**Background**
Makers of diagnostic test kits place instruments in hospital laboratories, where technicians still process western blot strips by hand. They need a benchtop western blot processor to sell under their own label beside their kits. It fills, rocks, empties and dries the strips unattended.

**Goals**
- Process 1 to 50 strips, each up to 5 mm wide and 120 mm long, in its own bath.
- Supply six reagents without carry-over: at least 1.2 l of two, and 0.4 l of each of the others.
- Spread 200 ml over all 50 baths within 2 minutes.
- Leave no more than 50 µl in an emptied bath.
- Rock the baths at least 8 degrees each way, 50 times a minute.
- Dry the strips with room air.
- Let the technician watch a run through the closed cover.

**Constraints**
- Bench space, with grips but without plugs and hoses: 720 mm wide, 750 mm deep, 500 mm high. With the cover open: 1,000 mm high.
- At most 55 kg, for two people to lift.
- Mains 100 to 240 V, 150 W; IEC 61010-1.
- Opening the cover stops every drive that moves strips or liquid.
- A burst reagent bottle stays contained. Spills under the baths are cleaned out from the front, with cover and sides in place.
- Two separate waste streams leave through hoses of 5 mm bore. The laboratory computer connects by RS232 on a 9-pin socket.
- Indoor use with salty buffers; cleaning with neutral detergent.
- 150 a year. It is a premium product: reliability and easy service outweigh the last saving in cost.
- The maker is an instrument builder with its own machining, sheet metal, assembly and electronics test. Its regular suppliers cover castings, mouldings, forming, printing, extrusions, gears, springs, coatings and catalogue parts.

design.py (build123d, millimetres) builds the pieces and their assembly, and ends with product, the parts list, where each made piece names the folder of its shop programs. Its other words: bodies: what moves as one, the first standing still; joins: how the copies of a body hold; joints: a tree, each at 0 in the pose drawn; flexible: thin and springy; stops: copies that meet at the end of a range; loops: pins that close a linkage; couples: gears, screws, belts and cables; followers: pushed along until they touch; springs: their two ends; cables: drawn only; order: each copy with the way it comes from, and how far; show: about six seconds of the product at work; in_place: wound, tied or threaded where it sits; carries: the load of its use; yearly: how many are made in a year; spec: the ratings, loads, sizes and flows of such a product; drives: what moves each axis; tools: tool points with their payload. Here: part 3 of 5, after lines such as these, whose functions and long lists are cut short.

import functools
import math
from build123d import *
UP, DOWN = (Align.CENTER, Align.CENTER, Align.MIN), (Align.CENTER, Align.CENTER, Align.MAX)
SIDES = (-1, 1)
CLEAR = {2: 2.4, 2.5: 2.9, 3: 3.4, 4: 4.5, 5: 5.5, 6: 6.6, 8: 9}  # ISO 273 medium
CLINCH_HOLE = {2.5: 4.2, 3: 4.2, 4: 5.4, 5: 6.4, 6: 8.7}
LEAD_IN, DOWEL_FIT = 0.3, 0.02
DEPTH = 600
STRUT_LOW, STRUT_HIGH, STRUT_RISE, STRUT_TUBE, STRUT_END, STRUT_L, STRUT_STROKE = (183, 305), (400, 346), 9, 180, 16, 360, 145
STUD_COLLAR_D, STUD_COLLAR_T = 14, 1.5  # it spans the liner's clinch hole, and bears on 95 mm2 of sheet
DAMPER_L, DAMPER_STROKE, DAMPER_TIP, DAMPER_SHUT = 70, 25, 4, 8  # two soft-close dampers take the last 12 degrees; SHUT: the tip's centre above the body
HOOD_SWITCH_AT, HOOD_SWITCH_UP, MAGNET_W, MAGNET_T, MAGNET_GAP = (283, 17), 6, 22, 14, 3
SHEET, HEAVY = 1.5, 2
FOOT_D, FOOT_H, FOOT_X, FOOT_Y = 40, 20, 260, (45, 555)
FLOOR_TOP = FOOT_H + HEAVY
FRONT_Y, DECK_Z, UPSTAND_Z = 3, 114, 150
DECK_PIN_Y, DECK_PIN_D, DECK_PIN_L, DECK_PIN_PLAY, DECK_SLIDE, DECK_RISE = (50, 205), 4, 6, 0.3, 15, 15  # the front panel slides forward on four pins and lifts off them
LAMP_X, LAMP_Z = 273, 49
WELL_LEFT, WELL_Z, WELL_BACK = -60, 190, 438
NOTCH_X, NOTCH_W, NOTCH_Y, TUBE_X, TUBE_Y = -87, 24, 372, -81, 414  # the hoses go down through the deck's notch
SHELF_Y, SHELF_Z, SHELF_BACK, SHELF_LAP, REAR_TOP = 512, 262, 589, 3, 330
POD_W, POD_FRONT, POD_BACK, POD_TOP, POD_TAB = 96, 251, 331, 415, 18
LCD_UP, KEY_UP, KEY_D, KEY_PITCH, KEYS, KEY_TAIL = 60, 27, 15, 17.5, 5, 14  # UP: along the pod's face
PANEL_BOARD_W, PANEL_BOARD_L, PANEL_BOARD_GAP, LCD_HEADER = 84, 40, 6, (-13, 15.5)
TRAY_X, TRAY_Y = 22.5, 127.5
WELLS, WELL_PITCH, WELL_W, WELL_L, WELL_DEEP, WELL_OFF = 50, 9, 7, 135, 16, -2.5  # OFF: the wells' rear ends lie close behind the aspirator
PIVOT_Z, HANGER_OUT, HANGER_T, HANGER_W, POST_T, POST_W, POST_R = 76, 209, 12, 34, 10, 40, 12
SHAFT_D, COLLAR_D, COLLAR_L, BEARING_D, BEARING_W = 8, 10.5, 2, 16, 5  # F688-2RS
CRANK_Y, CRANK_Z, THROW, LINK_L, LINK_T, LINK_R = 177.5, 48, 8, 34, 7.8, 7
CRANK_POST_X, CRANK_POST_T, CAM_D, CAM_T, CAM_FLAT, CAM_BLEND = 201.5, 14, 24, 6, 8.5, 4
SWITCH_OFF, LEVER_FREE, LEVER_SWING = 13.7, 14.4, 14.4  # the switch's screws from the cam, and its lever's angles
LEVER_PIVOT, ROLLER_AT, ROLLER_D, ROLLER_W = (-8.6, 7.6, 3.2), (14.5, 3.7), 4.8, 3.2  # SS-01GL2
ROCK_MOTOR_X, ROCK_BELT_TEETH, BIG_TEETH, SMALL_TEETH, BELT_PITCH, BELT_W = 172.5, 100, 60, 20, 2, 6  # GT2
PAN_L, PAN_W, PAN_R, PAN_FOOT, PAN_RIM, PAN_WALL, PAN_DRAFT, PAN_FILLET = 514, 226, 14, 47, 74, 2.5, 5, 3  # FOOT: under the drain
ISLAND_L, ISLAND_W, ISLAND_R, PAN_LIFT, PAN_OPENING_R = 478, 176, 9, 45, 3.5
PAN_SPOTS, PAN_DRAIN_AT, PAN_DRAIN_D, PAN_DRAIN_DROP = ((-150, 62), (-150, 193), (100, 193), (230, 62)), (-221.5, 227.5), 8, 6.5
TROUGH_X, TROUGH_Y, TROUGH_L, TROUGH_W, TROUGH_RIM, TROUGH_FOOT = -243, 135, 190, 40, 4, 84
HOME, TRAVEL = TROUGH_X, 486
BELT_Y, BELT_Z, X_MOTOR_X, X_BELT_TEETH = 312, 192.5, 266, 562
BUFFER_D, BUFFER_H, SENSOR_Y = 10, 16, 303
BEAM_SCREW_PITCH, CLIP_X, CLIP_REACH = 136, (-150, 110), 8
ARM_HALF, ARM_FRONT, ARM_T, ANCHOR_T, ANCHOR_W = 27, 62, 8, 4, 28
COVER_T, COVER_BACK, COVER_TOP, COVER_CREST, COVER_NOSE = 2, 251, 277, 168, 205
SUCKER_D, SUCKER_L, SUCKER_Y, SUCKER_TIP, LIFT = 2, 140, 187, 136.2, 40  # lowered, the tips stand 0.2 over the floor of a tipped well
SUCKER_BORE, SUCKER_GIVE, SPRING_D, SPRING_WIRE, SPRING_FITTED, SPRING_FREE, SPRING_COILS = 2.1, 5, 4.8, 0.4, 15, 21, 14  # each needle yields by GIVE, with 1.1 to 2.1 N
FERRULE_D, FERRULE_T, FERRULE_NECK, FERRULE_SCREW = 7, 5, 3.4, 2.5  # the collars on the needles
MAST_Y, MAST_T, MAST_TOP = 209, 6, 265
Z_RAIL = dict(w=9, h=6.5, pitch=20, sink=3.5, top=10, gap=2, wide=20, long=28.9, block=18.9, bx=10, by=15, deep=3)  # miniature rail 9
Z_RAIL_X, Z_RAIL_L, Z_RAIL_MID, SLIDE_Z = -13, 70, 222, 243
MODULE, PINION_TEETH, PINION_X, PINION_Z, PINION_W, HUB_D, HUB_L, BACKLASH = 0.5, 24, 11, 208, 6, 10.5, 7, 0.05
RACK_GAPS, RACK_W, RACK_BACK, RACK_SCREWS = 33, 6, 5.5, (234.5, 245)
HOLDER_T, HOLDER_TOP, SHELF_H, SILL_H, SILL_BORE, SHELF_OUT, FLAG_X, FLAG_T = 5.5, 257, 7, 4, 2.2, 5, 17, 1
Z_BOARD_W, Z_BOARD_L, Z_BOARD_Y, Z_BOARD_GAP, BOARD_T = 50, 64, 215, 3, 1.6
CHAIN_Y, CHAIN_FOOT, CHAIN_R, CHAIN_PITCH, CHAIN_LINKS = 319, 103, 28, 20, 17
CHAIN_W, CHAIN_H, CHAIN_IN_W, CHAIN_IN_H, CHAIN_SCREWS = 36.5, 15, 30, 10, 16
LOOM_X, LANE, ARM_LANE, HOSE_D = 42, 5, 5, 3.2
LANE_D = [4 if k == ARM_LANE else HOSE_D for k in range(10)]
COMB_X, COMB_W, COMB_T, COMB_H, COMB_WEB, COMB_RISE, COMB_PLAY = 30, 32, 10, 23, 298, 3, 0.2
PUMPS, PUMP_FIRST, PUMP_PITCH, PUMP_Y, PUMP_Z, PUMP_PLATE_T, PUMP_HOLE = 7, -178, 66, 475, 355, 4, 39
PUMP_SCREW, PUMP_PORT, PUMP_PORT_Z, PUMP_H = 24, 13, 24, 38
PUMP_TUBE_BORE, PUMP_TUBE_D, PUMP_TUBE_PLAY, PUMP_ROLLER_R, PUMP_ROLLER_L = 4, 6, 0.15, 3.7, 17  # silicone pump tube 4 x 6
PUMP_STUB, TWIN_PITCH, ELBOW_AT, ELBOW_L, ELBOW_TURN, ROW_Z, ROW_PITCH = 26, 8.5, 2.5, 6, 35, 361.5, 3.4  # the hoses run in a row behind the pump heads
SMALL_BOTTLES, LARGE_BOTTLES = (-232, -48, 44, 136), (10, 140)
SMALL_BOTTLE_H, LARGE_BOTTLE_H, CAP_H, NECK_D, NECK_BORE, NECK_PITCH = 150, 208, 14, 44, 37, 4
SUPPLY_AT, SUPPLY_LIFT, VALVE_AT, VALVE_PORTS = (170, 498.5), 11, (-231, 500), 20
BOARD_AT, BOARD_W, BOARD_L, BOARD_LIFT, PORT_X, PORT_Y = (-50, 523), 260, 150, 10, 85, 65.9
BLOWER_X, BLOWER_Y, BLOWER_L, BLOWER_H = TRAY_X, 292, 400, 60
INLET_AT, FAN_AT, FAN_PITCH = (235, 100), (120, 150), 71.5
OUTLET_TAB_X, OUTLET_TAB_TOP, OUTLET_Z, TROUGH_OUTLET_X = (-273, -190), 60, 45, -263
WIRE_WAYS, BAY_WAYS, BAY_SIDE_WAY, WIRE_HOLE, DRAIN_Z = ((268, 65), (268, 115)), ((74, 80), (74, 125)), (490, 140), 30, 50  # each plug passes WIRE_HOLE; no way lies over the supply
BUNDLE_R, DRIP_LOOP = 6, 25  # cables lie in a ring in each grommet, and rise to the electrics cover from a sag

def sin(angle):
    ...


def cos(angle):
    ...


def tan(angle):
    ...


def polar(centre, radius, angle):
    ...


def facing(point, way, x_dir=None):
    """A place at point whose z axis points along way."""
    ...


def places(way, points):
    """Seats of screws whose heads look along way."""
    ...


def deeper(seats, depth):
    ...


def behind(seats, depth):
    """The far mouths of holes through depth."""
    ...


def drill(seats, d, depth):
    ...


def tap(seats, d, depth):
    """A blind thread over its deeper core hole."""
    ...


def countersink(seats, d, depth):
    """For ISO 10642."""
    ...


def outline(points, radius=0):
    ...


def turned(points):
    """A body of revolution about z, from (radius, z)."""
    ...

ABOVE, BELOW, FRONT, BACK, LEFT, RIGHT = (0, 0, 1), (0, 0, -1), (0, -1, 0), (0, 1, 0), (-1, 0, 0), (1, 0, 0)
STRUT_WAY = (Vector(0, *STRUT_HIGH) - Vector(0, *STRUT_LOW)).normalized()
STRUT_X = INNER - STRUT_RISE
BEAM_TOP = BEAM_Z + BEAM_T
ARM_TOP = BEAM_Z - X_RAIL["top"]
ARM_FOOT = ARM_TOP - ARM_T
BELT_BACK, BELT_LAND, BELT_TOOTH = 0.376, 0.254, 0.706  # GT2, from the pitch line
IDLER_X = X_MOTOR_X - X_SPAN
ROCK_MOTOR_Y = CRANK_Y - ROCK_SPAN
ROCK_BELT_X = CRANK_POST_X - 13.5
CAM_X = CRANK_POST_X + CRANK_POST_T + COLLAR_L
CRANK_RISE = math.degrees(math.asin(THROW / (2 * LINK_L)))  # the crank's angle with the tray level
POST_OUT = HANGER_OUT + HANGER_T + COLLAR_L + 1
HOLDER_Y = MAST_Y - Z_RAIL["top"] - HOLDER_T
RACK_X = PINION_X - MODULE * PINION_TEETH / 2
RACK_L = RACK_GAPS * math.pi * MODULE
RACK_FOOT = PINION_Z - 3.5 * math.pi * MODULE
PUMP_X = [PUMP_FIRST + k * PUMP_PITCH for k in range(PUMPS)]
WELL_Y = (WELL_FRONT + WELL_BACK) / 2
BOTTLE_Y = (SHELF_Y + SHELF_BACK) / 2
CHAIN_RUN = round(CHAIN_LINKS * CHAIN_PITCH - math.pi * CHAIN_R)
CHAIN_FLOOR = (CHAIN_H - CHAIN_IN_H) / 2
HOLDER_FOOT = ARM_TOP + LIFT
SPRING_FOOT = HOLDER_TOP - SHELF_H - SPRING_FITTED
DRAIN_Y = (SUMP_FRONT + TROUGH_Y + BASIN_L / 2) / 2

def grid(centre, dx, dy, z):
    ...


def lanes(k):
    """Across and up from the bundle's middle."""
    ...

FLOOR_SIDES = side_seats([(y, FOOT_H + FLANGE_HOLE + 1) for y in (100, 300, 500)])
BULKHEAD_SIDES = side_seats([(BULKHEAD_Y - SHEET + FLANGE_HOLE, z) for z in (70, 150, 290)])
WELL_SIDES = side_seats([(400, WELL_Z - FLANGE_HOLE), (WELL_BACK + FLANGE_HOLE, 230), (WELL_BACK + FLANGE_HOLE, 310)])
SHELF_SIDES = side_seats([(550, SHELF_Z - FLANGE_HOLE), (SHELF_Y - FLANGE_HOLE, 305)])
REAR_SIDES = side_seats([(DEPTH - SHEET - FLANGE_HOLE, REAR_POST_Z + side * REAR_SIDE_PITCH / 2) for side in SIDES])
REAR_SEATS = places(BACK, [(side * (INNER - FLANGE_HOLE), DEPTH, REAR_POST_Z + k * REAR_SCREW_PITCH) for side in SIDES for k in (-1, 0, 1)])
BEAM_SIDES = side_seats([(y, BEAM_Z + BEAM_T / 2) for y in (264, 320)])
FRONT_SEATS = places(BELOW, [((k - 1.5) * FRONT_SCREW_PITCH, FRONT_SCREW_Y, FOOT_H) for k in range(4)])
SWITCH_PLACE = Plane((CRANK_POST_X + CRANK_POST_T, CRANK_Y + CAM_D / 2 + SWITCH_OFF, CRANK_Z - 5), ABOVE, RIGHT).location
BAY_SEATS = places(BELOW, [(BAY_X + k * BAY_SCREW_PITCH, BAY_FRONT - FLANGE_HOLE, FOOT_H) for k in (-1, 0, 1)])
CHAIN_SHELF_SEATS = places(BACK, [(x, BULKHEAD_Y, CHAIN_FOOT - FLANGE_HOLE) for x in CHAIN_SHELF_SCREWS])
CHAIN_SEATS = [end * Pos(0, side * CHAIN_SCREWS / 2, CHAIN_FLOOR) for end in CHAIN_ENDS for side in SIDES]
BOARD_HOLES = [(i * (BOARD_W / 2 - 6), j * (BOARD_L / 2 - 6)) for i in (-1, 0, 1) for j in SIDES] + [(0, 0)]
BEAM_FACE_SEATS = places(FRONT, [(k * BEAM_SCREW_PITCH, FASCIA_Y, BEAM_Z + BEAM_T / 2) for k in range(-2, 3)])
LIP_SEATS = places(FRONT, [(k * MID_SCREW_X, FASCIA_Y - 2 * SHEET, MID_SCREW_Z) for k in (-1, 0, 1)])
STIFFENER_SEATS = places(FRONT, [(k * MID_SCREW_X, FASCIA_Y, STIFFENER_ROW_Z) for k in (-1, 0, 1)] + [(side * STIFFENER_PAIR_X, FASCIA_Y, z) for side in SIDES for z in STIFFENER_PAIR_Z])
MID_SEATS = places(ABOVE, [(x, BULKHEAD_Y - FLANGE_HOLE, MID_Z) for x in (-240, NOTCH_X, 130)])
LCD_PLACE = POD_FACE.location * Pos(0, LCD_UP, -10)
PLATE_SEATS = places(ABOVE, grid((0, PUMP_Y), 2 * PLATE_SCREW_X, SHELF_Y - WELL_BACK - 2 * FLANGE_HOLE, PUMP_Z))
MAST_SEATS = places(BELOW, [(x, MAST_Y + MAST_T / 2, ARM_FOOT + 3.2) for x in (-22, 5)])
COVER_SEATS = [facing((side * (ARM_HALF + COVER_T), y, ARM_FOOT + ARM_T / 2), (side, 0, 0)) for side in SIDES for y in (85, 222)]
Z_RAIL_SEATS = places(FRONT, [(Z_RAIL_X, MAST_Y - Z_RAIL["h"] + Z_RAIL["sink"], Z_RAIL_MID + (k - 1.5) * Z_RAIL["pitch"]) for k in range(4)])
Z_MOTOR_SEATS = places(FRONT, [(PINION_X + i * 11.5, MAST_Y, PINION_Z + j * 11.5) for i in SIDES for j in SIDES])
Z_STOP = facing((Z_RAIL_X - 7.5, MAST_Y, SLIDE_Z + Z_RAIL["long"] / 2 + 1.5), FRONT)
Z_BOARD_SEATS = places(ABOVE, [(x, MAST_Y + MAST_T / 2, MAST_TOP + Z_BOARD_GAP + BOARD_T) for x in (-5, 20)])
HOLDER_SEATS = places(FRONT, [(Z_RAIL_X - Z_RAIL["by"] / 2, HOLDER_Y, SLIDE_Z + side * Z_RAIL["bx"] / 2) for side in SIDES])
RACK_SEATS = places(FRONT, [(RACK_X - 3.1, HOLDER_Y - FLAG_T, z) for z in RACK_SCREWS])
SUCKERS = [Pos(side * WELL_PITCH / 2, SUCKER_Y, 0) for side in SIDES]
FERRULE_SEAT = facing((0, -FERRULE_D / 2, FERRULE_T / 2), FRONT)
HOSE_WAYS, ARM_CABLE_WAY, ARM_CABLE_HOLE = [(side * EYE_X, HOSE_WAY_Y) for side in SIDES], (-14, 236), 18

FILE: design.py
def make_needle_collar():
    """It rests on the holder's sill, seats the spring and ends the stroke. With its set screw slack, the needle is set to height or drawn out."""
    bore, flange, neck, top = SUCKER_BORE / 2, FERRULE_D / 2, FERRULE_NECK / 2, FERRULE_T + SPRING_FITTED - SUCKER_GIVE
    with BuildPart() as collar:
        add(turned([(bore, 0), (flange, 0), (flange, FERRULE_T), (neck, FERRULE_T), (neck, top - LEAD_IN), (neck - LEAD_IN, top), (bore, top)]))
        drill([FERRULE_SEAT], FERRULE_SCREW, FERRULE_D)
    return collar.part


def make_needle_spring():
    with BuildPart() as spring:
        with BuildSketch():
            Circle(SPRING_D / 2)
            Circle(SPRING_D / 2 - SPRING_WIRE, mode=Mode.SUBTRACT)
        extrude(amount=SPRING_FITTED)
    return spring.part

def make_mast():
    with BuildPart() as mast:
        with BuildSketch(Plane.XZ.offset(-MAST_Y)):
            half = ARM_HALF - 0.5
            add(outline([(-half, ARM_TOP), (half, ARM_TOP), (half, MAST_TOP), (-half, MAST_TOP)], 1))
            with Locations((PINION_X, PINION_Z)):
                Circle(22.05 / 2, mode=Mode.SUBTRACT)  # NEMA 11 pilot
        extrude(amount=-MAST_T)
        drill(Z_MOTOR_SEATS, CLEAR[2.5], MAST_T)
        drill(deeper(Z_RAIL_SEATS, Z_RAIL["h"] - Z_RAIL["sink"]), 3, MAST_T)
        drill([Z_STOP], 3 - DOWEL_FIT, MAST_T)
        tap(deeper(MAST_SEATS, ARM_T - 3.2), 3, 6)
        tap(deeper(Z_BOARD_SEATS, BOARD_T + Z_BOARD_GAP), 3, 6.5)
    return mast.part


def make_needle_holder():
    """Each needle slides in a sill and a shelf, with its collar and spring between them."""
    half = WELL_PITCH / 2 + 3.5
    with BuildPart() as holder:
        with BuildSketch(Plane.XZ.offset(-HOLDER_Y)):
            add(outline([(Z_RAIL_X - 11, HOLDER_FOOT), (half, HOLDER_FOOT), (half, HOLDER_TOP), (Z_RAIL_X - 11, HOLDER_TOP)], 1))
        extrude(amount=-HOLDER_T)
        with BuildSketch(Plane.XZ.offset(-HOLDER_Y)):
            for low, high in ((HOLDER_FOOT, HOLDER_FOOT + SILL_H), (HOLDER_TOP - SHELF_H, HOLDER_TOP)):
                add(outline([(-half, low), (half, low), (half, high), (-half, high)], 1))
        extrude(amount=HOLDER_Y - SUCKER_Y + SHELF_OUT)
        drill(HOLDER_SEATS, CLEAR[3], HOLDER_T)
        drill(deeper(RACK_SEATS, FLAG_T), CLEAR[2.5], HOLDER_T)
        drill(deeper(SUCKERS, -HOLDER_TOP), SUCKER_BORE, SHELF_H)
        drill(deeper(SUCKERS, -HOLDER_FOOT - SILL_H), SILL_BORE, SILL_H)
    return holder.part


def make_home_flag():
    left, foot, shoulder, top = RACK_X - 7, HOLDER_FOOT + SILL_H + 0.5, RACK_SCREWS[1] + 4, MAST_TOP - 2
    with BuildPart() as flag:
        with BuildSketch(Plane.XZ.offset(-HOLDER_Y)):
            add(outline([(left, foot), (FLAG_X + 3, foot), (FLAG_X + 3, top), (FLAG_X - 3, top), (FLAG_X - 3, shoulder), (left, shoulder)], 1))
        extrude(amount=FLAG_T)
        drill(RACK_SEATS, CLEAR[2.5], FLAG_T)
    return flag.part


def make_pinion():
    """Involute teeth of 20 degrees from z = 0, a tooth on +x, and the hub below them."""
    pitch = MODULE * PINION_TEETH / 2
    base, tip, root = pitch * cos(20), pitch + MODULE, pitch - 1.25 * MODULE
    involute = lambda r: math.degrees(math.tan(math.acos(base / r)) - math.acos(base / r))
    half = lambda r: math.degrees((math.pi * MODULE / 2 - BACKLASH) / (2 * pitch)) + involute(pitch) - involute(max(r, base))
    radii = [base + (tip - base) * k / 4 for k in range(5)]
    with BuildSketch() as tooth:
        with BuildLine():
            flanks = [Spline([polar((0, 0), r, side * half(r)) for r in radii]) for side in SIDES]
            Line(flanks[0] @ 1, flanks[1] @ 1)
            Polyline(flanks[0] @ 0, polar((0, 0), root - 0.2, -half(base)), polar((0, 0), root - 0.2, half(base)), flanks[1] @ 0)
        make_face()
    with BuildPart() as pinion:
        with BuildSketch():
            Circle(root)
            with PolarLocations(0, PINION_TEETH):
                add(tooth.sketch)
        extrude(amount=PINION_W)
        Cylinder(HUB_D / 2, HUB_L, align=DOWN)
        drill([Pos(0, 0, PINION_W)], 5, PINION_W + HUB_L)
        drill([facing((HUB_D / 2, 0, -HUB_L / 2), RIGHT)], 3, HUB_D / 2)
    return pinion.part


def make_rack():
    """The pitch line is the z axis; the teeth point to +x."""
    pitch, gap = math.pi * MODULE, lambda x: (math.pi * MODULE / 2 + BACKLASH) / 2 + x * tan(20)
    with BuildPart() as rack:
        with BuildSketch(Plane.XZ):
            add(outline([(-RACK_BACK, 0), (MODULE, 0), (MODULE, RACK_L), (-RACK_BACK, RACK_L)]))
            with Locations(*[(0, (k + 0.5) * pitch) for k in range(RACK_GAPS)]):
                add(outline([(MODULE, -gap(MODULE)), (MODULE, gap(MODULE)), (-1.25 * MODULE, gap(-1.25 * MODULE)), (-1.25 * MODULE, -gap(-1.25 * MODULE))]), mode=Mode.SUBTRACT)
        extrude(amount=-RACK_W)
        drill(places(FRONT, [(s.position.X - RACK_X, 0, s.position.Z - RACK_FOOT) for s in RACK_SEATS]), 2.5, RACK_W)
    return rack.part


def arm_shell(inset):
    front, back, top = ARM_FRONT - COVER_T - 0.3 + inset, COVER_BACK - inset, COVER_TOP - inset
    with BuildPart() as body:
        with BuildSketch(Plane.YZ) as side:
            add(outline([(front, ARM_FOOT - inset), (back, ARM_FOOT - inset), (back, top), (COVER_CREST + inset / 3, top), (front, COVER_NOSE - inset / 2)]))
            fillet([v for v in side.vertices() if v.Y > ARM_TOP and v.X < back - 1], 15 - inset)
        extrude(amount=ARM_HALF + COVER_T - inset, both=True)
        fillet([e for e in body.edges() if e.center().Z > ARM_FOOT + 1 and (abs(e.center().X) > 20 or e.center().Y > back - 1)], 4 - inset)
    return body.part


def make_arm_cover():
    with BuildPart() as cover:
        add(arm_shell(0))
        add(arm_shell(COVER_T), mode=Mode.SUBTRACT)
        with Locations((0, COVER_BACK, ARM_FOOT)):
            Box(2 * ARM_HALF, 12, ARM_T + 0.3, align=UP, mode=Mode.SUBTRACT)
        with BuildSketch(Plane.XY.offset(COVER_TOP)):
            with Locations((0, SUCKER_Y)):
                SlotOverall(22, 10)
            with Locations(*HOSE_WAYS):
                Circle(4.5)
        extrude(amount=-10, mode=Mode.SUBTRACT)
        drill(COVER_SEATS, CLEAR[3], COVER_T)
    return cover.part


# Circuit boards, bare
def make_main_board():
    with BuildPart() as board:
        with BuildSketch():
            Rectangle(BOARD_W, BOARD_L)
            with Locations(*BOARD_HOLES, *[(PORT_X + side * 12.5, PORT_Y) for side in SIDES]):  # and the D-sub's two
                Circle(1.6, mode=Mode.SUBTRACT)
        extrude(amount=BOARD_T)
    return board.part


Z_BOARD_PLACE = Pos(0, Z_BOARD_Y, MAST_TOP + Z_BOARD_GAP + BOARD_T) * Rot(0, 180, 0)  # its parts hang down
Z_BOARD_HOLES = [(-s.position.X, s.position.Y - Z_BOARD_Y) for s in Z_BOARD_SEATS]
Z_BOARD_OUTLINE = [(x * Z_BOARD_W / 2, y * Z_BOARD_L / 2) for x, y in ((-1, -1), (-0.4, -1), (-0.4, -0.72), (1, -0.72), (1, 1), (-1, 1))]


def make_z_board():
    with BuildPart() as board:
        with BuildSketch():
            add(outline(Z_BOARD_OUTLINE, 1))
            with Locations(*Z_BOARD_HOLES):
                Circle(1.6, mode=Mode.SUBTRACT)
        extrude(amount=BOARD_T)
    return board.part


PANEL_BOARD_PLACE = LCD_PLACE * Pos(0, 0, -BOARD_T - PANEL_BOARD_GAP) * Rot(0, 180, 0)  # its parts look to the rear
PANEL_BOARD_HOLES = [point[:2] for point in grid((0, 0), 75, 31, 0)]


def make_panel_board():
    """Sits on the display's pins, and joins them and the keypad's tail to one cable."""
    with BuildPart() as board:
        with BuildSketch():
            RectangleRounded(PANEL_BOARD_W, PANEL_BOARD_L, 1)
            with Locations(*PANEL_BOARD_HOLES):
                Circle(1.6, mode=Mode.SUBTRACT)
        extrude(amount=BOARD_T)
    return board.part


# Standard parts
HEADS = {"ISO4762": {2: (3.8, 2, 1.5), 2.5: (4.5, 2.5, 2), 3: (5.5, 3, 2.5), 4: (7, 4, 3), 5: (8.5, 5, 4)}, "ISO7380": {2.5: (4.7, 1.5, 1.5), 3: (5.7, 1.65, 2), 4: (7.6, 2.2, 2.5), 5: (9.5, 2.75, 3)}}
NUTS = {"ISO4032": {8: (13, 6.8, 6.8)}, "ISO10511": {3: (5.5, 2.4, 4), 4: (7, 3.2, 5), 5: (8, 4.7, 6.2), 6: (10, 5.2, 7)}}
WASHERS = {4: (4.3, 9, 0.8), 5: (5.3, 10, 1), 8: (8.4, 16, 1.6)}
CLINCH_BODY = {3: (6.3, 1.5), 4: (7.9, 2), 5: (8.7, 2), 6: (11, 4)}


def hexagon(across, z0, z1, mode=Mode.ADD):
    with BuildSketch(Plane.XY.offset(z0)) as section:
        RegularPolygon(across / 2, 6, major_radius=False)
    extrude(section.sketch, amount=z1 - z0, mode=mode)


def sleeve(bore, d, z0, z1):
    return turned([(bore / 2, z0), (d / 2, z0), (d / 2, z1), (bore / 2, z1)])


@functools.cache
def standard(name):
    """A catalogue screw, nut, washer or pin, by its name."""
    kind, size = name.split()
    d, length = (*map(float, size.lstrip("M").split("x")), 0)[:2]
    shank = [(d / 2, 0.12 * d - length), (0.38 * d, -length), (0, -length)]
    with BuildPart() as part:
        if kind in HEADS:
            head, high, key = HEADS[kind][d]
            crest = [(head / 2 - 0.08 * d, high), (head / 2, high - 0.08 * d)] if kind == "ISO4762" else [(0.21 * head, high), (0.36 * head, 0.72 * high), (0.455 * head, 0.4 * high), (head / 2, 0.15 * high)]
            add(turned([(0, high), *crest, (head / 2, 0), (d / 2, 0), *shank]))
            hexagon(key, 0.4 * high, high, Mode.SUBTRACT)
        elif kind == "ISO10642":
            add(turned([(0, 0), (1.12 * d, 0), (d / 2, -0.62 * d), *shank]))
            hexagon(HEADS["ISO7380"][d][2], -0.4 * d, 0, Mode.SUBTRACT)
        elif kind == "ISO4026":
            add(turned([(0, 0), (d / 2, 0), *shank]))
            hexagon(d / 2, -0.4 * length, 0, Mode.SUBTRACT)
        elif kind in NUTS:
            across, flats, high = NUTS[kind][d]
            hexagon(across, 0, flats)
            Cylinder(0.45 * across, high, align=UP)
            drill([Pos(0, 0, high)], d, high)
        elif kind == "ISO7089":
            add(sleeve(*WASHERS[d][:2], 0, WASHERS[d][2]))
        elif kind == "CLINCH":
            body, high = CLINCH_BODY[d]
            add(turned([(d / 2, -0.9), (CLINCH_HOLE[d] / 2, -0.9), (CLINCH_HOLE[d] / 2, 0), (body / 2, 0), (body / 2, high), (d / 2, high)]))
        elif kind == "STANDOFF":
            add(sleeve(d, CLINCH_HOLE[d], 0, length))
        else:
            Cylinder(d / 2, length, align=DOWN if kind == "FOOT" else UP)
    return part.part


def make_deck_pin():
    """Its head seats on z = 0, and the sheet flows into its knurled neck."""
    r, neck = DECK_PIN_D / 2, DECK_PIN_D / 2 + 0.04
    return turned([(0, 1), (r + 1.5, 1), (r + 1.5, 0), (neck, 0), (neck, -HEAVY), (r, -HEAVY), (r, LEAD_IN - DECK_PIN_L), (r - LEAD_IN, -DECK_PIN_L), (0, -DECK_PIN_L)])


def make_shoulder_screw(d, length, thread, thread_l):
    """Its shoulder seats on z = 0."""
    with BuildPart() as screw:
        add(turned([(0, -thread_l), (thread / 2, -thread_l), (thread / 2, 0), (d / 2, 0), (d / 2, length), (d / 2 + 2, length), (d / 2 + 2, length + 4), (0, length + 4)]))
        hexagon(3, length + 1.5, length + 4, Mode.SUBTRACT)
    return screw.part


def make_thumb_screw():
    with BuildPart() as screw:
        add(turned([(0, -17), (2, -17), (2, 0), (4, 0), (4, 5), (6.5, 5), (6.5, 9), (5, 10), (0, 10)]))
        with PolarLocations(6.8, 18):
            Cylinder(0.7, 11, align=UP, mode=Mode.SUBTRACT)
    return screw.part


def make_foot():
    return turned([(0, -20), (4, -20), (4, 0), (FOOT_D / 2, 0), (FOOT_D / 2 - 0.5, FOOT_H - 2), (FOOT_D / 2 - 2.5, FOOT_H), (0, FOOT_H)])


def make_buffer(d, high):
    return turned([(0, -8), (2, -8), (2, 0), (d / 2, 0), (d / 2, high), (0, high)])


def make_grommet(hole, bore, t=SHEET):
    r = hole / 2
    return turned([(bore / 2, 2), (r + 1.5, 2), (r + 2.5, 0), (r, 0), (r, -t), (r + 1.2, -t), (r - 0.5, -t - 2), (bore / 2, -t - 2)])


def make_split_grommet(hole, bore, t=SHEET):
    """It goes round a finished loom."""
    with BuildPart() as grommet:
        add(make_grommet(hole, bore, t))
        Box(0.3, hole, 2 * t + 6, align=(Align.CENTER, Align.MIN, Align.CENTER), mode=Mode.SUBTRACT)
    return grommet.part


def make_sealing_grommet(cables):
    """It has a way of its own for each cable."""
    with BuildPart() as grommet:
        add(make_grommet(WIRE_HOLE, 0))
        for angle, d in cables.values():
            drill([Pos(*polar((0, 0), BUNDLE_R, angle), 2)], d, SHEET + 4)
    return grommet.part


def make_loom_grommet():
    """Grips hoses and cable where they enter the energy chain; it is slit along both rows."""
    with BuildPart() as grommet:
        add(make_grommet(WIRE_HOLE, 0))
        for k, d in enumerate(LANE_D):
            drill([Pos(lanes(k)[0], -lanes(k)[1], 2)], d, SHEET + 4)
        with Locations(*[(-2 * LANE, side * LANE / 2, 0) for side in SIDES]):
            Box(WIRE_HOLE, 0.3, 10, align=(Align.MIN, Align.CENTER, Align.CENTER), mode=Mode.SUBTRACT)
    return grommet.part


def make_chain_links():
    """With the arm at home: the lower run lies along +x from the bend, whose centre is the origin."""
    def band(high):
        with BuildSketch(Plane.XZ) as side:
            Circle(CHAIN_R + high / 2)
            Circle(CHAIN_R - high / 2, mode=Mode.SUBTRACT)
            split(bisect_by=Plane.YZ, keep=Keep.BOTTOM)
            with Locations((0, -CHAIN_R)):
                Rectangle(CHAIN_RUN, high, align=(Align.MIN, Align.CENTER))
        return side.sketch

    along = [CHAIN_RUN - k * CHAIN_PITCH for k in range(1, CHAIN_LINKS)]
    pivots = [Rot(0, math.degrees(max(0, -s) / CHAIN_R), 0) * Pos(max(0, s), 0, -CHAIN_R) for s in along]
    outside, inside = band(CHAIN_H), band(CHAIN_IN_H)
    with BuildPart() as chain:
        extrude(outside, amount=CHAIN_W / 2, both=True)
        extrude(inside, amount=CHAIN_IN_W / 2, both=True, mode=Mode.SUBTRACT)
        with Locations(*pivots):  # between the cross bars
            Box(CHAIN_PITCH / 2, CHAIN_IN_W, CHAIN_H + 2, mode=Mode.SUBTRACT)
        with Locations(*[pivot * Pos(0, side * CHAIN_W / 2, 0) for pivot in pivots for side in SIDES]):
            Box(0.8, 2, CHAIN_H + 2, mode=Mode.SUBTRACT)
    return chain.part


def make_chain_end():
    with BuildPart() as end:
        Box(CHAIN_PITCH, CHAIN_W, CHAIN_H, align=UP)
        with Locations((0, 0, CHAIN_FLOOR)):
            Box(CHAIN_PITCH, CHAIN_IN_W, CHAIN_H, align=UP, mode=Mode.SUBTRACT)
        countersink([Pos(0, side * CHAIN_SCREWS / 2, CHAIN_FLOOR) for side in SIDES], 3, CHAIN_FLOOR)
    return end.part


def make_cable_clip():
    """A P-clip round a cable along x; its foot lies on z = 0."""
    with BuildPart() as clip:
        with BuildSketch(Plane.YZ):
            Rectangle(CLIP_REACH + 4, 2, align=(Align.MIN, Align.MIN))
            with Locations((0, 2.5)):
                Circle(2.5)
                Circle(1.5, mode=Mode.SUBTRACT)
        extrude(amount=4, both=True)
        drill([Pos(0, CLIP_REACH, 2)], CLEAR[3], 2)
    return clip.part


def make_hole_plug():
    r = PUMP_HOLE / 2
    with BuildPart() as plug:
        add(turned([(0, 2), (r + 1, 2), (r + 2.5, 0), (r - 0.1, 0), (r - 0.1, -PUMP_PLATE_T), (r + 0.4, -PUMP_PLATE_T), (r - 0.5, -8), (r - 1.1, -8), (r - 1.1, 0), (0, 0)]))
        with PolarLocations(r, 8):
            Box(6, 8, 8, align=DOWN, mode=Mode.SUBTRACT)
    return plug.part


def make_barb(thread, bore, long):
    r = bore / 2
    with BuildPart() as barb:
        add(turned([(r, -4), (thread / 2, -4), (thread / 2, 0), (r + 0.7, 0), (r + 0.7, long - 3), (r + 1.1, long - 3), (r + 0.4, long), (r, long)]))
        hexagon(thread + 2, 0, 2.5)
        drill([Pos(0, 0, long)], bore, long + 4)
    return barb.part


def make_outlet(inside):
    """A bulkhead fitting, M10 x 1; its flange lies on the panel's outside, with a barb for a 5 mm hose."""
    bore = inside[0][0]
    with BuildPart() as outlet:
        add(turned([*inside, (5, -8), (5, 0), (3, 0), (3, 10), (3.5, 10), (2.8, 14), (bore, 14)]))
        hexagon(14, 0, 3)
        drill([Pos(0, 0, 3)], 2 * bore, 3)
    return outlet.part


def make_drain_outlet():
    return make_outlet([(2, -18), (2.8, -18), (3.5, -14), (3, -14), (3, -8)])


def make_waste_outlet():
    """Inside, a knurled nut clamps the 4 x 2.4 hose on a nipple."""
    return make_outlet([(1.2, -18), (3.5, -18), (4, -17.5), (4, -10), (3, -10), (3, -8)])


def make_pan_drain():
    """Its collar lies under the gutter at z = 0, and its spigot is cemented in, just below the floor; the barb points to +y."""
    r, drop = PAN_DRAIN_D / 2, -PAN_DRAIN_DROP
    barb = facing((0, 0, drop), BACK)
    with BuildPart() as drain:
        add(turned([(0, PAN_WALL), (r, PAN_WALL), (r, 0), (r + 1.5, 0), (r + 1.5, -2), (r, -2), (r, drop - r), (0, drop - r)]))
        with Locations(barb):
            add(turned([(0, 0), (3, 0), (3, 12), (3.5, 12), (2.8, 16), (0, 16)]))
        drill([Pos(0, 0, PAN_WALL)], 4.4, PAN_WALL - drop + 2.4)
        drill(deeper([barb], -16), 4, 16)
    return drain.part


def make_pan_spacer():
    with BuildPart() as spacer:
        hexagon(7, 0, PAN_LIFT)
        drill([Pos(0, 0, PAN_LIFT), Rot(180, 0, 0)], 4, 10)
    return spacer.part


def make_damper_body():
    top = -DAMPER_SHUT
    return turned([(0, top - DAMPER_L), (5, top - DAMPER_L), (5, top), (1.55, top), (1.55, top - DAMPER_STROKE - 15), (0, top - DAMPER_STROKE - 15)])


def make_damper_rod():
    """Pushed in; its round tip is at the origin."""
    with BuildPart() as rod:
        Sphere(DAMPER_TIP)
        Cylinder(1.5, DAMPER_SHUT + DAMPER_STROKE + 10, align=DOWN)
    return rod.part


def make_hood_magnet():
    with BuildPart() as magnet:
        Box(MAGNET_W, MAGNET_T, MAGNET_W, align=(Align.CENTER, Align.MIN, Align.MIN))
    return magnet.part


def make_panel_nut(d, across):
    with BuildPart() as nut:
        hexagon(across, 0, 3)
        drill([Pos(0, 0, 3)], d, 3)
    return nut.part


def make_y_piece():
    """Screws into the valve's inlet, and joins both channels of the waste pump; nuts clamp the hoses on its nipples."""
    with BuildPart() as fork:
        with BuildSketch(Plane.XZ):
            add(outline([(-4, 0), (4, 0), (8, 7), (8, 12), (-8, 12), (-8, 7)]))
        extrude(amount=4, both=True)
        Cylinder(3, 5, align=DOWN)
        with Locations(*[(side * 4, 0, 12) for side in SIDES]):
            Cylinder(3.5, 6, align=UP)
        drill([Pos(side * 4, 0, 18) for side in SIDES], 1.6, 9)
        with Locations((0, 0, 9)):
            Box(10, 2.6, 2.6, mode=Mode.SUBTRACT)
        drill([Pos(0, 0, 9)], 2.4, 14)
    return fork.part


def make_pump_elbow():
    """Its large barb is in the pump's tube, which ends on z = 0; the small one points along x."""
    small, r = facing((0, 0, ELBOW_AT), RIGHT), PUMP_TUBE_BORE / 2
    with BuildPart() as elbow:
        add(turned([(0, -5), (r - 0.1, -5), (r + 0.2, -3), (r, -3), (r, 0), (r + 0.7, 0), (r + 0.7, ELBOW_AT + 2), (0, ELBOW_AT + 2)]))
        with Locations(small):
            add(turned([(0, 0), (0.95, 0), (0.95, ELBOW_L - 2), (1.2, ELBOW_L - 2), (0.8, ELBOW_L), (0, ELBOW_L)]))
        drill([Pos(0, 0, ELBOW_AT + 0.8)], PUMP_TUBE_BORE - 1, ELBOW_AT + 6)
        drill(deeper([small], -ELBOW_L), 1.2, ELBOW_L)
    return elbow.part


def make_ring_terminal():
    with BuildPart() as tag:
        add(sleeve(4.3, 8, 0, 0.8))
        with Locations((0, 9, 0)):
            Box(4, 12, 0.8, align=UP)
        with Locations((0, 12, 0)):
            Box(4, 7, 3.5, align=UP)
    return tag.part


def make_bearing_outer():
    """F688-2RS; its flange seats on z = 0."""
    r = BEARING_D / 2
    return turned([(5.35, 1), (r + 1, 1), (r + 1, 0), (r, 0), (r, 1.3 - BEARING_W), (r - 0.3, 1 - BEARING_W), (5.35, 1 - BEARING_W)])


def make_bearing_inner():
    return sleeve(SHAFT_D, 10.6, 1 - BEARING_W, 1)


def motor_block(side, z0, z1):
    with BuildPart() as block:
        with Locations((0, 0, z0)):
            Box(side, side, z1 - z0, align=UP)
        chamfer(block.edges().filter_by(Axis.Z), side / 10)
    return block.part


def make_motor_caps(side, length, pitch, thread, deep):
    """A NEMA stepper's end caps; the flange lies on z = 0 and the socket at -y."""
    with BuildPart() as caps:
        add(motor_block(side, -7, 0))
        add(motor_block(side, -length, 8 - length))
        Cylinder(11, 2, align=UP)
        with Locations((0, -side / 2 - 1, 4.5 - length)):
            Box(12, 4, 5)
        drill([Pos(0, 0, 2)], 5.2, 8)
        drill(places(ABOVE, grid((0, 0), pitch, pitch, 0)), thread, deep)
    return caps.part


def make_motor_shaft(length, flat):
    with BuildPart() as shaft:
        add(turned([(0, -5.8), (2.5, -5.8), (2.5, length - LEAD_IN), (2.5 - LEAD_IN, length), (0, length)]))
        with Locations((2, 0, length)):
            Box(2, 5, flat, align=(Align.MIN, Align.CENTER, Align.MAX), mode=Mode.SUBTRACT)
    return shaft.part


def toothed_rim(teeth):
    r = teeth * BELT_PITCH / (2 * math.pi) - BELT_LAND
    with BuildSketch() as rim:
        Circle(r)
        with PolarLocations(r - 0.1, teeth):
            add(outline([(0.4, 0.72), (-0.65, 0.45), (-0.65, -0.45), (0.4, -0.72)]), mode=Mode.SUBTRACT)
    return rim.sketch


def make_pulley(teeth, bore, hub, flange, screw):
    """GT2; the hub's end lies on z = 0, the set screw along x."""
    with BuildPart() as pulley:
        Cylinder(hub / 2, 7, align=UP)
        with Locations((0, 0, 7), (0, 0, 15)):
            Cylinder(flange / 2, 1, align=UP)
        extrude(Pos(0, 0, 8) * toothed_rim(teeth), amount=7)
        drill([Pos(0, 0, 16)], bore, 16)
        drill([facing((hub / 2, 0, 3.5), RIGHT)], screw, hub / 2)
    return pulley.part


def make_idler():
    with BuildPart() as idler:
        extrude(toothed_rim(SMALL_TEETH), amount=3.5, both=True)
        with Locations((0, 0, -3.9), (0, 0, 3.9)):
            Cylinder(9, 0.8)
        drill([Pos(0, 0, 5)], 8.1, 10)
    return idler.part


def make_belt(first, second, teeth, span, phase=0):
    """GT2, round pulleys of first and second teeth at the origin and at x = span; phase shifts its teeth, in pitches."""
    r1, r2 = (n * BELT_PITCH / (2 * math.pi) for n in (first, second))
    lean = math.degrees(math.asin((r1 - r2) / span))

    def loop(out):
        with BuildLine() as line:
            a, b = polar((0, 0), r1 + out, 90 - lean), polar((span, 0), r2 + out, 90 - lean)
            Line(a, b)
            ThreePointArc(b, (span + r2 + out, 0), (b[0], -b[1]))
            Line((b[0], -b[1]), (a[0], -a[1]))
            ThreePointArc((a[0], -a[1]), (-r1 - out, 0), a)
        return line.wire()

    pitch_line, inside = loop(0), []
    turn = math.copysign(1, (pitch_line % 0).cross(Vector(span / 2, 0) - pitch_line @ 0).Z)
    for k in range(teeth):
        for along, deep in ((-0.6, 0), (-0.3, BELT_TOOTH), (0.3, BELT_TOOTH), (0.6, 0)):
            at = (k + phase + along / BELT_PITCH) / teeth % 1
            inside.append(pitch_line @ at + Vector(ABOVE).cross(pitch_line % at) * turn * (BELT_LAND + deep))
    with BuildPart() as belt:
        extrude(Pos(0, 0, -BELT_W / 2) * Face(loop(BELT_BACK), [Wire.make_polygon(inside)]), amount=BELT_W, dir=ABOVE)
    return belt.part


def rail_bar(size, length, play):
    w, n, h = size["w"] / 2 + play, size["w"] / 2 - 0.9 + play, size["h"]
    half = [(w, -play), (w, 0.45 * h), (n, 0.58 * h), (n, 0.68 * h), (w, 0.8 * h), (w, h + play)]
    with BuildPart() as bar:
        extrude(Plane.YZ * outline(half + [(-y, z) for y, z in half[::-1]]), amount=length / 2, both=True)
    return bar.part


def make_rail(size, length, holes):
    with BuildPart() as rail:
        add(rail_bar(size, length, 0))
        seats = [Pos((k - (holes - 1) / 2) * size["pitch"], 0, size["h"]) for k in range(holes)]
        drill(seats, 3.5, size["h"])
        drill(seats, 6, size["sink"])
    return rail.part


def make_carriage(size):
    with BuildPart() as carriage:
        with Locations((0, 0, size["gap"])):
            Box(size["block"], size["wide"], size["top"] - size["gap"], align=UP)
            Box(size["long"], size["wide"] - 0.6, size["top"] - size["gap"] - 0.5, align=UP)
        add(rail_bar(size, size["long"], 0.05), mode=Mode.SUBTRACT)
        drill(places(ABOVE, grid((0, 0), size["bx"], size["by"], size["top"])), 3, size["deep"])
    return carriage.part


def make_ball_stud(thread_l):
    """Its collar seats on z = 0."""
    with BuildPart() as stud:
        Cylinder(STUD_COLLAR_D / 2, STUD_COLLAR_T, align=UP)
        hexagon(8, STUD_COLLAR_T, STUD_COLLAR_T + 3)
        Cylinder(2.1, STRUT_RISE, align=UP)
        Cylinder(3, thread_l, align=DOWN)
        with Locations((0, 0, STRUT_RISE)):
            Sphere(4)
    return stud.part


def ball_socket(way, side):
    """Round a ball at the origin; its shank points along way * z, its mouth along side * x."""
    with BuildPart() as socket:
        with Locations(facing((side * 2.4, 0, 0), (-side, 0, 0))):
            Cylinder(6.5, 8, align=UP)
        fillet(socket.faces().sort_by(Axis.X)[0 if side > 0 else -1].edges(), 1.5)
        with Locations(facing((0, 0, way * 5), (0, 0, way))):
            Cylinder(4, STRUT_END - 5, align=UP)
        Sphere(4.1, mode=Mode.SUBTRACT)
    return socket.part


def make_strut_tube():
    end = STRUT_END + STRUT_TUBE
    with BuildPart() as tube:
        add(turned([(0, STRUT_END), (5, STRUT_END), (7.5, STRUT_END + 2.5), (7.5, end - 1), (6.5, end), (3.05, end), (3.05, end - 12), (6.5, end - 12), (6.5, STRUT_END + 6), (0, STRUT_END + 6)]))
        add(ball_socket(1, 1))
    return tube.part


def make_strut_rod():
    """Its ball is at the origin; the piston meets the tube's guide at full length."""
    piston = STRUT_END + STRUT_TUBE - 12 - STRUT_L
    with BuildPart() as rod:
        add(turned([(0, -STRUT_END), (3, -STRUT_END), (3, piston), (6.45, piston), (6.45, piston - 6), (0, piston - 6)]))
        add(ball_socket(-1, -1))
    return rod.part


def make_pump_case(channels=(0,)):
    """Head, flange and gear motor; the flange lies on z = 0 and the ports look to -y. Each channel is a tube, so far above the middle."""
    with BuildPart() as case:
        with BuildSketch():
            RectangleRounded(58, 58, 4)
        extrude(amount=3)
        with BuildSketch() as head:
            Rectangle(50, 50)
            chamfer(head.vertices(), 8)
        extrude(amount=PUMP_H - 2)
        add(turned([(0, 0), (18.5, 0), (18.5, -24), (16.5, -24), (16.5, -66), (5, -66), (5, -69), (0, -69)]))
        with Locations((10, 0, -66)):
            Box(6, 8, 5, align=DOWN)
        drill([Pos(0, 0, PUMP_H)], 2 * (PUMP_PORT + PUMP_TUBE_PLAY) + PUMP_TUBE_D, PUMP_H - 12)
        drill([Pos(0, 0, 12)], 6.1, 18)
        drill(places(FRONT, [(side * PUMP_PORT, -25, PUMP_PORT_Z + up) for side in SIDES for up in channels]), PUMP_TUBE_D + 0.1, 25)
        drill(places(ABOVE, grid((0, 0), 2 * PUMP_SCREW, 2 * PUMP_SCREW, 3)), CLEAR[3], 3)
    return case.part


def make_pump_rotor():
    low, high = (PUMP_PORT_Z + side * PUMP_ROLLER_L / 2 for side in SIDES)
    with BuildPart() as rotor:
        add(turned([(0, -5), (3, -5), (3, low - 3), (12, low - 3), (12, low), (2, low), (2, high), (12, high), (12, high + 3), (0, high + 3)]))
        with Locations((0, 0, PUMP_PORT_Z)):
            with PolarLocations(PUMP_PORT - PUMP_TUBE_D / 2 - PUMP_TUBE_PLAY - PUMP_ROLLER_R, 3):
                Cylinder(PUMP_ROLLER_R, PUMP_ROLLER_L)
    return rotor.part


def make_pump_tube():
    with BuildPart() as tube:
        with BuildLine() as path:
            bow = CenterArc((0, 0, PUMP_PORT_Z), PUMP_PORT, 0, 180)
            for end in (0, 1):
                Line(bow @ end, bow @ end + (0, -PUMP_STUB, 0))
        with BuildSketch(Plane((PUMP_PORT, -PUMP_STUB, PUMP_PORT_Z), z_dir=BACK)):
            Circle(PUMP_TUBE_D / 2)
            Circle(PUMP_TUBE_BORE / 2, mode=Mode.SUBTRACT)
        sweep(path=path.wire())
    return tube.part


def make_pump_clip():
    with BuildPart() as clip:
        with BuildSketch(Plane.XY.offset(PUMP_H - 2)) as lid:
            Rectangle(50, 50)
            chamfer(lid.vertices(), 8)
            Circle(3, mode=Mode.SUBTRACT)
        extrude(amount=2)
    return clip.part


def make_small_bottle():
    top = SMALL_BOTTLE_H - 2
    return turned([(0, 0), (33, 0), (37, 4), (37, top - 38), (33, top - 30), (27, top - 24), (27, top - 16), (NECK_D / 2, top - 14), (NECK_D / 2, top), (NECK_BORE / 2, top), (NECK_BORE / 2, top - 15), (25.8, top - 17), (25.8, top - 25), (35.8, top - 38), (35.8, 4), (33, 1.2), (0, 1.2)])


def make_large_bottle():
    def body(inset):
        with BuildPart() as solid:
            for z, (l, w, r) in ((inset, (122, 86, 14)), (140, (122, 86, 14)), (166, (46, 46, 22))):
                with BuildSketch(Plane.XY.offset(z)):
                    RectangleRounded(l - 2 * inset, w - 2 * inset, r - inset)
            loft(ruled=True)
            with Locations((0, 0, 160)):
                Cylinder((NECK_BORE if inset else NECK_D) / 2, LARGE_BOTTLE_H - 162, align=UP)
        return solid.part

    with BuildPart() as bottle:
        add(body(0))
        add(body(1.2), mode=Mode.SUBTRACT)
    return bottle.part


def make_bottle_cap(bottle_h=SMALL_BOTTLE_H):
    """It closes the bottle's mouth at z = 0, with a Luer fitting above, a dip tube to the bottom, and a vent."""
    r, dip = NECK_D / 2, 6 - bottle_h
    with BuildPart() as cap:
        add(turned([(1, dip), (1.6, dip), (1.6, 0), (r, 0), (r, 2 - CAP_H), (r + 2, 2 - CAP_H), (r + 2, 1), (r + 1, 2), (4.5, 2), (4.5, 8), (2, 11), (1, 11)]))
        drill([Pos(r / 2, 0, 2)], 1, 2)
    return cap.part


def make_supply():
    with BuildPart() as supply:
        Box(159, 97, 30, align=UP)
        with Locations((79.5, 0, 16)):
            Box(34, 93, 20, align=UP, mode=Mode.SUBTRACT)
        with Locations((71, 0, 16)):
            with GridLocations(1, 9.5, 1, 8):
                Box(14, 1.2, 8, align=UP)
        with Locations((-8.5, 0, 30)):
            with GridLocations(10, 40, 12, 2):
                Box(4, 32, 1, align=DOWN, mode=Mode.SUBTRACT)
        drill(places(BELOW, grid((0, 0), 117, 77, 0)), 3, 3.6)
    return supply.part


def make_inlet():
    """C14 inlet with fuse drawer and switch; its flange's back lies on z = 0."""
    with BuildPart() as inlet:
        with BuildSketch():
            RectangleRounded(31, 51.5, 2)
            SlotOverall(50, 12)
        extrude(amount=3)
        with BuildSketch():
            RectangleRounded(27.3, 47.3, 2)
        extrude(amount=-24)
        with BuildSketch(Plane.XY.offset(3)):
            add(outline([(-12, -21.5), (12, -21.5), (12, -10), (7, -5.5), (-7, -5.5), (-12, -10)]))
        extrude(amount=-18, mode=Mode.SUBTRACT)
        with Locations((-7, -15, -15), (0, -11, -15), (7, -15, -15)):
            Box(2, 4, 14, align=UP)
        with Locations((0, 0.3, 3)):
            Box(22, 7, 1, align=UP)
        with Locations(Location((0, 14, 3), (0, 9, 0))):
            Box(19, 12, 5)
        with Locations((-7, 14, -24), (7, 14, -24), (0, -11, -24)):
            Box(0.8, 4.8, 8, align=DOWN)
        countersink([Pos(side * 20, 0, 3) for side in SIDES], 3, 3)
    return inlet.part


def make_fan_frame():
    with BuildPart() as frame:
        with BuildSketch():
            RectangleRounded(80, 80, 4)
            Circle(38, mode=Mode.SUBTRACT)
            with GridLocations(FAN_PITCH, FAN_PITCH, 2, 2):
                Circle(CLEAR[4] / 2, mode=Mode.SUBTRACT)
        extrude(amount=25)
        Cylinder(16, 3, align=UP)
        with PolarLocations(27, 4, 45):
            Box(24, 3, 3, align=UP)
        Cylinder(2, 20, align=UP)
    return frame.part


def make_fan_rotor():
    with BuildPart() as rotor:
        add(turned([(2.05, 3.2), (16, 3.2), (16, 23), (0, 23), (0, 20.2), (2.05, 20.2)]))
        with Locations(*[Rot(0, 0, k * 360 / 7) * Location((25, 0, 13.5), (45, 0, 0)) for k in range(7)]):
            Box(22, 20, 1.2)
    return rotor.part


def make_blower_case():
    """Along x, standing on z = 0; it draws from behind and blows upward."""
    with BuildPart() as case:
        Box(BLOWER_L, BLOWER_H, BLOWER_H, align=UP)
        with Locations(Location((0, 0, BLOWER_H / 2 + 2), (0, 90, 0))):
            Cylinder(24, BLOWER_L - 40, mode=Mode.SUBTRACT)
            Cylinder(2.05, BLOWER_L - 10, mode=Mode.SUBTRACT)
        with Locations(*[(0, 20, 22 + k * 8) for k in range(4)]):  # guarded mouths
            Box(BLOWER_L - 40, 24, 6, mode=Mode.SUBTRACT)
        with Locations(*[(0, -12 - k * 9, BLOWER_H / 2 + 2) for k in range(2)]):
            Box(BLOWER_L - 40, 7.5, BLOWER_H, align=UP, mode=Mode.SUBTRACT)
        with Locations(facing((BLOWER_L / 2, 0, BLOWER_H / 2 + 2), RIGHT)):
            Cylinder(20, 30, align=UP)
        drill(places(BELOW, grid((0, 0), BLOWER_L - 20, 36, 0)) + places(ABOVE, [(side * (BLOWER_L / 2 - 10), 0, BLOWER_H) for side in SIDES]), 4, 8)
    return case.part


def make_blower_wheel():
    length = BLOWER_L - 42
    with BuildPart() as wheel:
        with BuildSketch():
            with PolarLocations(19, 18):
                Rectangle(6, 0.8, rotation=30)
        extrude(amount=length / 2, both=True)
        with Locations(*[(0, 0, k * length / 2) for k in (-1, 0, 1)]):
            Cylinder(22.5, 1)
        Cylinder(2, BLOWER_L - 11)
    return wheel.part


def make_valve():
    """Its inlet is tapped M6; on both outlets a nut clamps the hose."""
    with BuildPart() as valve:
        Box(32, 32, 2 * (OUTLET_Z - FLOOR_TOP) - 14, align=UP)
        Cylinder(14, 68, align=UP)
        with Locations((14, 0, 58)):
            Box(10, 12, 8)
        with Locations(*places(BACK, [(side * VALVE_PORTS / 2, 16, OUTLET_Z - FLOOR_TOP) for side in SIDES])):
            add(sleeve(2.4, 8, 0, 10))
        drill([facing((0, -16, OUTLET_Z - FLOOR_TOP), FRONT)], 6, 7)
        drill(places(BELOW, [(side * 10, side * 10, 0) for side in SIDES]), 4, 8)
    return valve.part


def make_lamp_bezel():
    return turned([(0, -22), (5, -22), (5, 0), (6, 0), (6, 1), (5, 1.8), (3.25, 1.8), (3.25, 0.8), (4, 0.8), (4, 0), (0, 0)])


def make_lamp_lens():
    return turned([(0, 0), (4, 0), (4, 0.8), (3.25, 0.8), (3.25, 1.8), (2.6, 2.6), (1.4, 3), (0, 3.1)])


def make_lcd_board():
    with BuildPart() as board:
        Box(80, 36, BOARD_T, align=DOWN)
        with Locations((*LCD_HEADER, -BOARD_T)):
            Box(40, 2.5, PANEL_BOARD_GAP, align=DOWN)
        drill(places(ABOVE, grid((0, 0), 75, 31, 0)), 2.9, BOARD_T)
    return board.part


def make_lcd_screen():
    with BuildPart() as screen:
        Box(71.3, 24.3, 7.6, align=UP)
    return screen.part


KEY_SPOTS = [((k - (KEYS - 1) / 2) * KEY_PITCH, KEY_UP) for k in range(KEYS)]

def make_keypad():
    with BuildPart() as keypad:
        with BuildSketch():
            with Locations((0, 3)):
                RectangleRounded(POD_W - 2, 79, 2, align=(Align.CENTER, Align.MIN))
            with Locations((0, LCD_UP)):
                RectangleRounded(62, 14, 1, mode=Mode.SUBTRACT)
        extrude(amount=0.8)
    return keypad.part


def make_key():
    """A dome key with a raised rim."""
    r = KEY_D / 2
    return turned([(0, 0), (r, 0), (r - 0.3, 0.7), (r - 1.3, 0.7), (r - 1.6, 0.2), (r - 3, 0.2), (2, 0.8), (0, 0.9)])


def make_serial_socket():
    """DE-9, female, angled. It stands on z = 0 with its flange on y = 0."""
    with BuildPart() as socket:
        Box(30.8, 12, 12.5, align=(Align.CENTER, Align.MAX, Align.MIN))
        with BuildSketch(Plane((0, 0, 6.3), LEFT, BACK)):
            add(outline([(-7.3, -3.9), (7.3, -3.9), (8.7, 3.9), (-8.7, 3.9)], 2.4))
            with Locations((-12.5, 0), (12.5, 0)):
                RegularPolygon(2.4, 6, major_radius=False)
                Circle(1.4, mode=Mode.SUBTRACT)
            with Locations(*[(1.385 * k, 1.42 * (-1) ** k) for k in range(-4, 5)]):
                Circle(0.55, mode=Mode.SUBTRACT)
        extrude(amount=6)
    return socket.part


def make_slot_sensor():
    """It stands on z = 0, with its slot along x."""
    with BuildPart() as sensor:
        Box(6, 13, 11, align=UP)
        with Locations((0, 0, 2.5)):
            Box(6, 5, 11, align=UP, mode=Mode.SUBTRACT)
    return sensor.part


def make_switch_case():
    with BuildPart() as case:
        with Locations((0, 2.2, 0)):
            Box(19.8, 10.2, 6.4, align=UP)
        with Locations(*[(x, -6, 3.2) for x in (-8, 0.8, 8)]):
            Box(0.5, 6.4, 3.2)
        with Locations((*LEVER_PIVOT[:2], 0.65), (*LEVER_PIVOT[:2], 5.75)):
            Cylinder(1.2, 1.3)
        drill([Pos(*LEVER_PIVOT[:2], 5.1)], 2.6, 3.8)
        drill([Pos(*LEVER_PIVOT[:2], 6.4)], 0.9, 6.4)
        drill([Pos(side * 4.75, 0, 6.4) for side in SIDES], 2.35, 6.4)
    return case.part


def make_switch_lever():
    """Along x from its pivot; a fork at its end carries the roller's pin."""
    half = ROLLER_W / 2 + 0.1
    with BuildPart() as lever:
        Box(ROLLER_AT[0] + 1.5, 0.3, 3.6, align=(Align.MIN, Align.MIN, Align.CENTER))
        Cylinder(0.4, 6.2)
        with Locations(*[(ROLLER_AT[0], 0, side * (half + 0.15)) for side in SIDES]):
            Box(3, ROLLER_AT[1] + 1.2, 0.3, align=(Align.CENTER, Align.MIN, Align.CENTER))
        with Locations(ROLLER_AT):
            Cylinder(0.6, 2 * half)
    return lever.part


def make_switch_roller():
    return sleeve(1.3, ROLLER_D, -ROLLER_W / 2, ROLLER_W / 2)


# Where the units sit
ARM = Pos(HOME, 0, 0)
X_MOTOR = Plane((X_MOTOR_X, BELT_Y, BEAM_TOP), BACK, BELOW).location
X_PULLEY = X_MOTOR * Pos(0, 0, BEAM_TOP - BELT_Z - 11.5)
IDLER = Pos(IDLER_X, BELT_Y, BELT_Z)
ROCK_MOTOR = Plane((ROCK_MOTOR_X, ROCK_MOTOR_Y, CRANK_Z), ABOVE, RIGHT).location
ROCK_PULLEY = ROCK_MOTOR * Pos(0, 0, ROCK_BELT_X - ROCK_MOTOR_X - 11.5)
CRANK = facing((CAM_X, CRANK_Y, CRANK_Z), RIGHT) * Rot(0, 0, -CRANK_RISE)
SWITCH_LEVER = SWITCH_PLACE * Location(LEVER_PIVOT, (0, 0, LEVER_FREE))
SWITCH_ROLLER = SWITCH_LEVER * Pos(ROLLER_AT)
CRANK_PULLEY = CRANK * Pos(0, 0, ROCK_BELT_X + 11.5 - CAM_X) * Rot(180, 0, 0)
LIFT_MOTOR = ARM * Plane((PINION_X, MAST_Y + MAST_T, PINION_Z), LEFT, FRONT).location
PINION = ARM * Plane((PINION_X, MAST_Y - 3.5, PINION_Z), RIGHT, FRONT).location
Z_GUIDE = lambda z: ARM * Plane((Z_RAIL_X, MAST_Y, z), ABOVE, FRONT).location
TABLE_ENDS = lambda out, way=1: [Plane((TRAY_X + side * out, TRAY_Y, PIVOT_Z), (0, side * way, 0), (side * way, 0, 0)).location for side in SIDES]
BEARINGS = TABLE_ENDS(POST_OUT, -1) + [facing((CRANK_POST_X, CRANK_Y, CRANK_Z), LEFT), facing((CRANK_POST_X + CRANK_POST_T, CRANK_Y, CRANK_Z), RIGHT)]
STRUTS = lambda end: [Plane((side * STRUT_X, *end), (side, 0, 0), STRUT_WAY).location for side in SIDES]
PUMP_PLACES = [Pos(x, PUMP_Y, PUMP_Z) * Rot(0, 0, 180) for x in PUMP_X]  # their ports look to the rear, away from the large bottles
TWIN = (-TWIN_PITCH / 2, TWIN_PITCH / 2)  # pump 1 has a channel for each aspirating needle
TOWARD = [int(math.copysign(1, TUBE_X - x)) for x in PUMP_X]  # the way along the row to the deck's notch
elbow_at = lambda pump, port, way, rise, up=0: facing((PUMP_X[pump] + port * PUMP_PORT, PUMP_Y + PUMP_STUB, PUMP_Z + PUMP_PORT_Z + up), BACK, (way * cos(rise), 0, sin(rise)))
WASTE_ELBOWS = [elbow_at(0, port, 1, -ELBOW_TURN, up) for port in SIDES for up in TWIN]  # two to the valve, two from the needles
OUT_ELBOWS = [elbow_at(k, TOWARD[k], TOWARD[k], -ELBOW_TURN if k > 2 else 0) for k in range(1, PUMPS)]
IN_ELBOWS = [elbow_at(k, -TOWARD[k], -TOWARD[k], ELBOW_TURN) for k in range(1, PUMPS)]
FORK = facing((VALVE_AT[0], VALVE_AT[1] - 16, OUTLET_Z), FRONT)
PAN_DRAIN = Pos(*PAN_DRAIN_AT, PAN_FOOT - 0.15)
FAN = facing((FAN_AT[0], DEPTH - SHEET, FAN_AT[1]), FRONT)
BLOWER_AXLE = facing((BLOWER_X, BLOWER_Y, FLOOR_TOP + BLOWER_H / 2 + 2), RIGHT)
LAMP = facing((LAMP_X, FRONT_Y, LAMP_Z), FRONT)
DRAIN = facing((TROUGH_X, DRAIN_Y, TROUGH_FOOT), BELOW)
SENSOR = Pos(HOME, SENSOR_Y, BEAM_TOP)
CAPS = [Pos(x, BOTTLE_Y, SHELF_Z + SMALL_BOTTLE_H - 2) for x in SMALL_BOTTLES] + [Pos(x, WELL_Y, WELL_Z + LARGE_BOTTLE_H - 2) for x in LARGE_BOTTLES]
FERRULES = [ARM * place * Pos(0, 0, SPRING_FOOT - FERRULE_T) for place in SUCKERS]
on_arm = lambda seats: [ARM * seat for seat in seats]
clinched = lambda seats, grip, t=SHEET: behind(seats, grip + t)

# Catalogue hardware: name, standard, seats. Screws in the hinges, the table, the arm and the drives go in with medium threadlocker.
HARDWARE = {
    "Floor side screw": ("ISO7380 M4x8", FLOOR_SIDES),
    "Floor nut": ("CLINCH M4", clinched(FLOOR_SIDES, HEAVY, HEAVY)),
    "Front screw": ("ISO4762 M4x8", FRONT_SEATS),
    "Front nut": ("CLINCH M4", clinched(FRONT_SEATS, HEAVY)),
    "Fascia screw": ("ISO7380 M4x8", BEAM_FACE_SEATS),
    "Fascia nut": ("CLINCH M4", clinched(LIP_SEATS, 2 * SHEET)),
    "Stiffener screw": ("ISO7380 M4x8", STIFFENER_SEATS),
    "Stiffener nut": ("CLINCH M4", clinched(STIFFENER_SEATS, SHEET)),
    "Bulkhead screw": ("ISO7380 M4x6", BULKHEAD_SIDES),
    "Bulkhead nut": ("CLINCH M4", clinched(BULKHEAD_SIDES, HEAVY) + clinched(MID_SEATS, SHEET)),
    "Chain shelf screw": ("ISO7380 M4x8", CHAIN_SHELF_SEATS),
    "Chain shelf nut": ("CLINCH M4", clinched(CHAIN_SHELF_SEATS, SHEET)),
    "Chain end nut": ("CLINCH M3", clinched(CHAIN_SEATS[:2], CHAIN_FLOOR)),
    "Chain screw": ("ISO10642 M3x12", CHAIN_SEATS),
    "Chain nut": ("ISO10511 M3", behind(CHAIN_SEATS[2:], CHAIN_SEATS[2].position.Z - ARM_FOOT + COMB_H)),
    "Bay screw": ("ISO7380 M4x8", BAY_SEATS),
    "Bay nut": ("CLINCH M4", clinched(BAY_SEATS, HEAVY)),
    "Well screw": ("ISO7380 M4x8", WELL_SIDES),
    "Well nut": ("CLINCH M4", clinched(WELL_SIDES, HEAVY) + clinched(PLATE_SEATS[::2], PUMP_PLATE_T)),
    "Shelf screw": ("ISO7380 M4x8", SHELF_SIDES),
    "Shelf nut": ("CLINCH M4", clinched(SHELF_SIDES, HEAVY) + clinched(PLATE_SEATS[1::2], PUMP_PLATE_T)),
    "Rear side screw": ("ISO7380 M4x6", REAR_SIDES),
    "Rear side nut": ("CLINCH M4", clinched(REAR_SIDES, HEAVY)),
    "Rear screw": ("ISO7380 M4x8", REAR_SEATS),
    "Rear nut": ("CLINCH M4", clinched(REAR_SEATS, SHEET)),
    "Beam screw": ("ISO7380 M4x10", BEAM_SIDES),
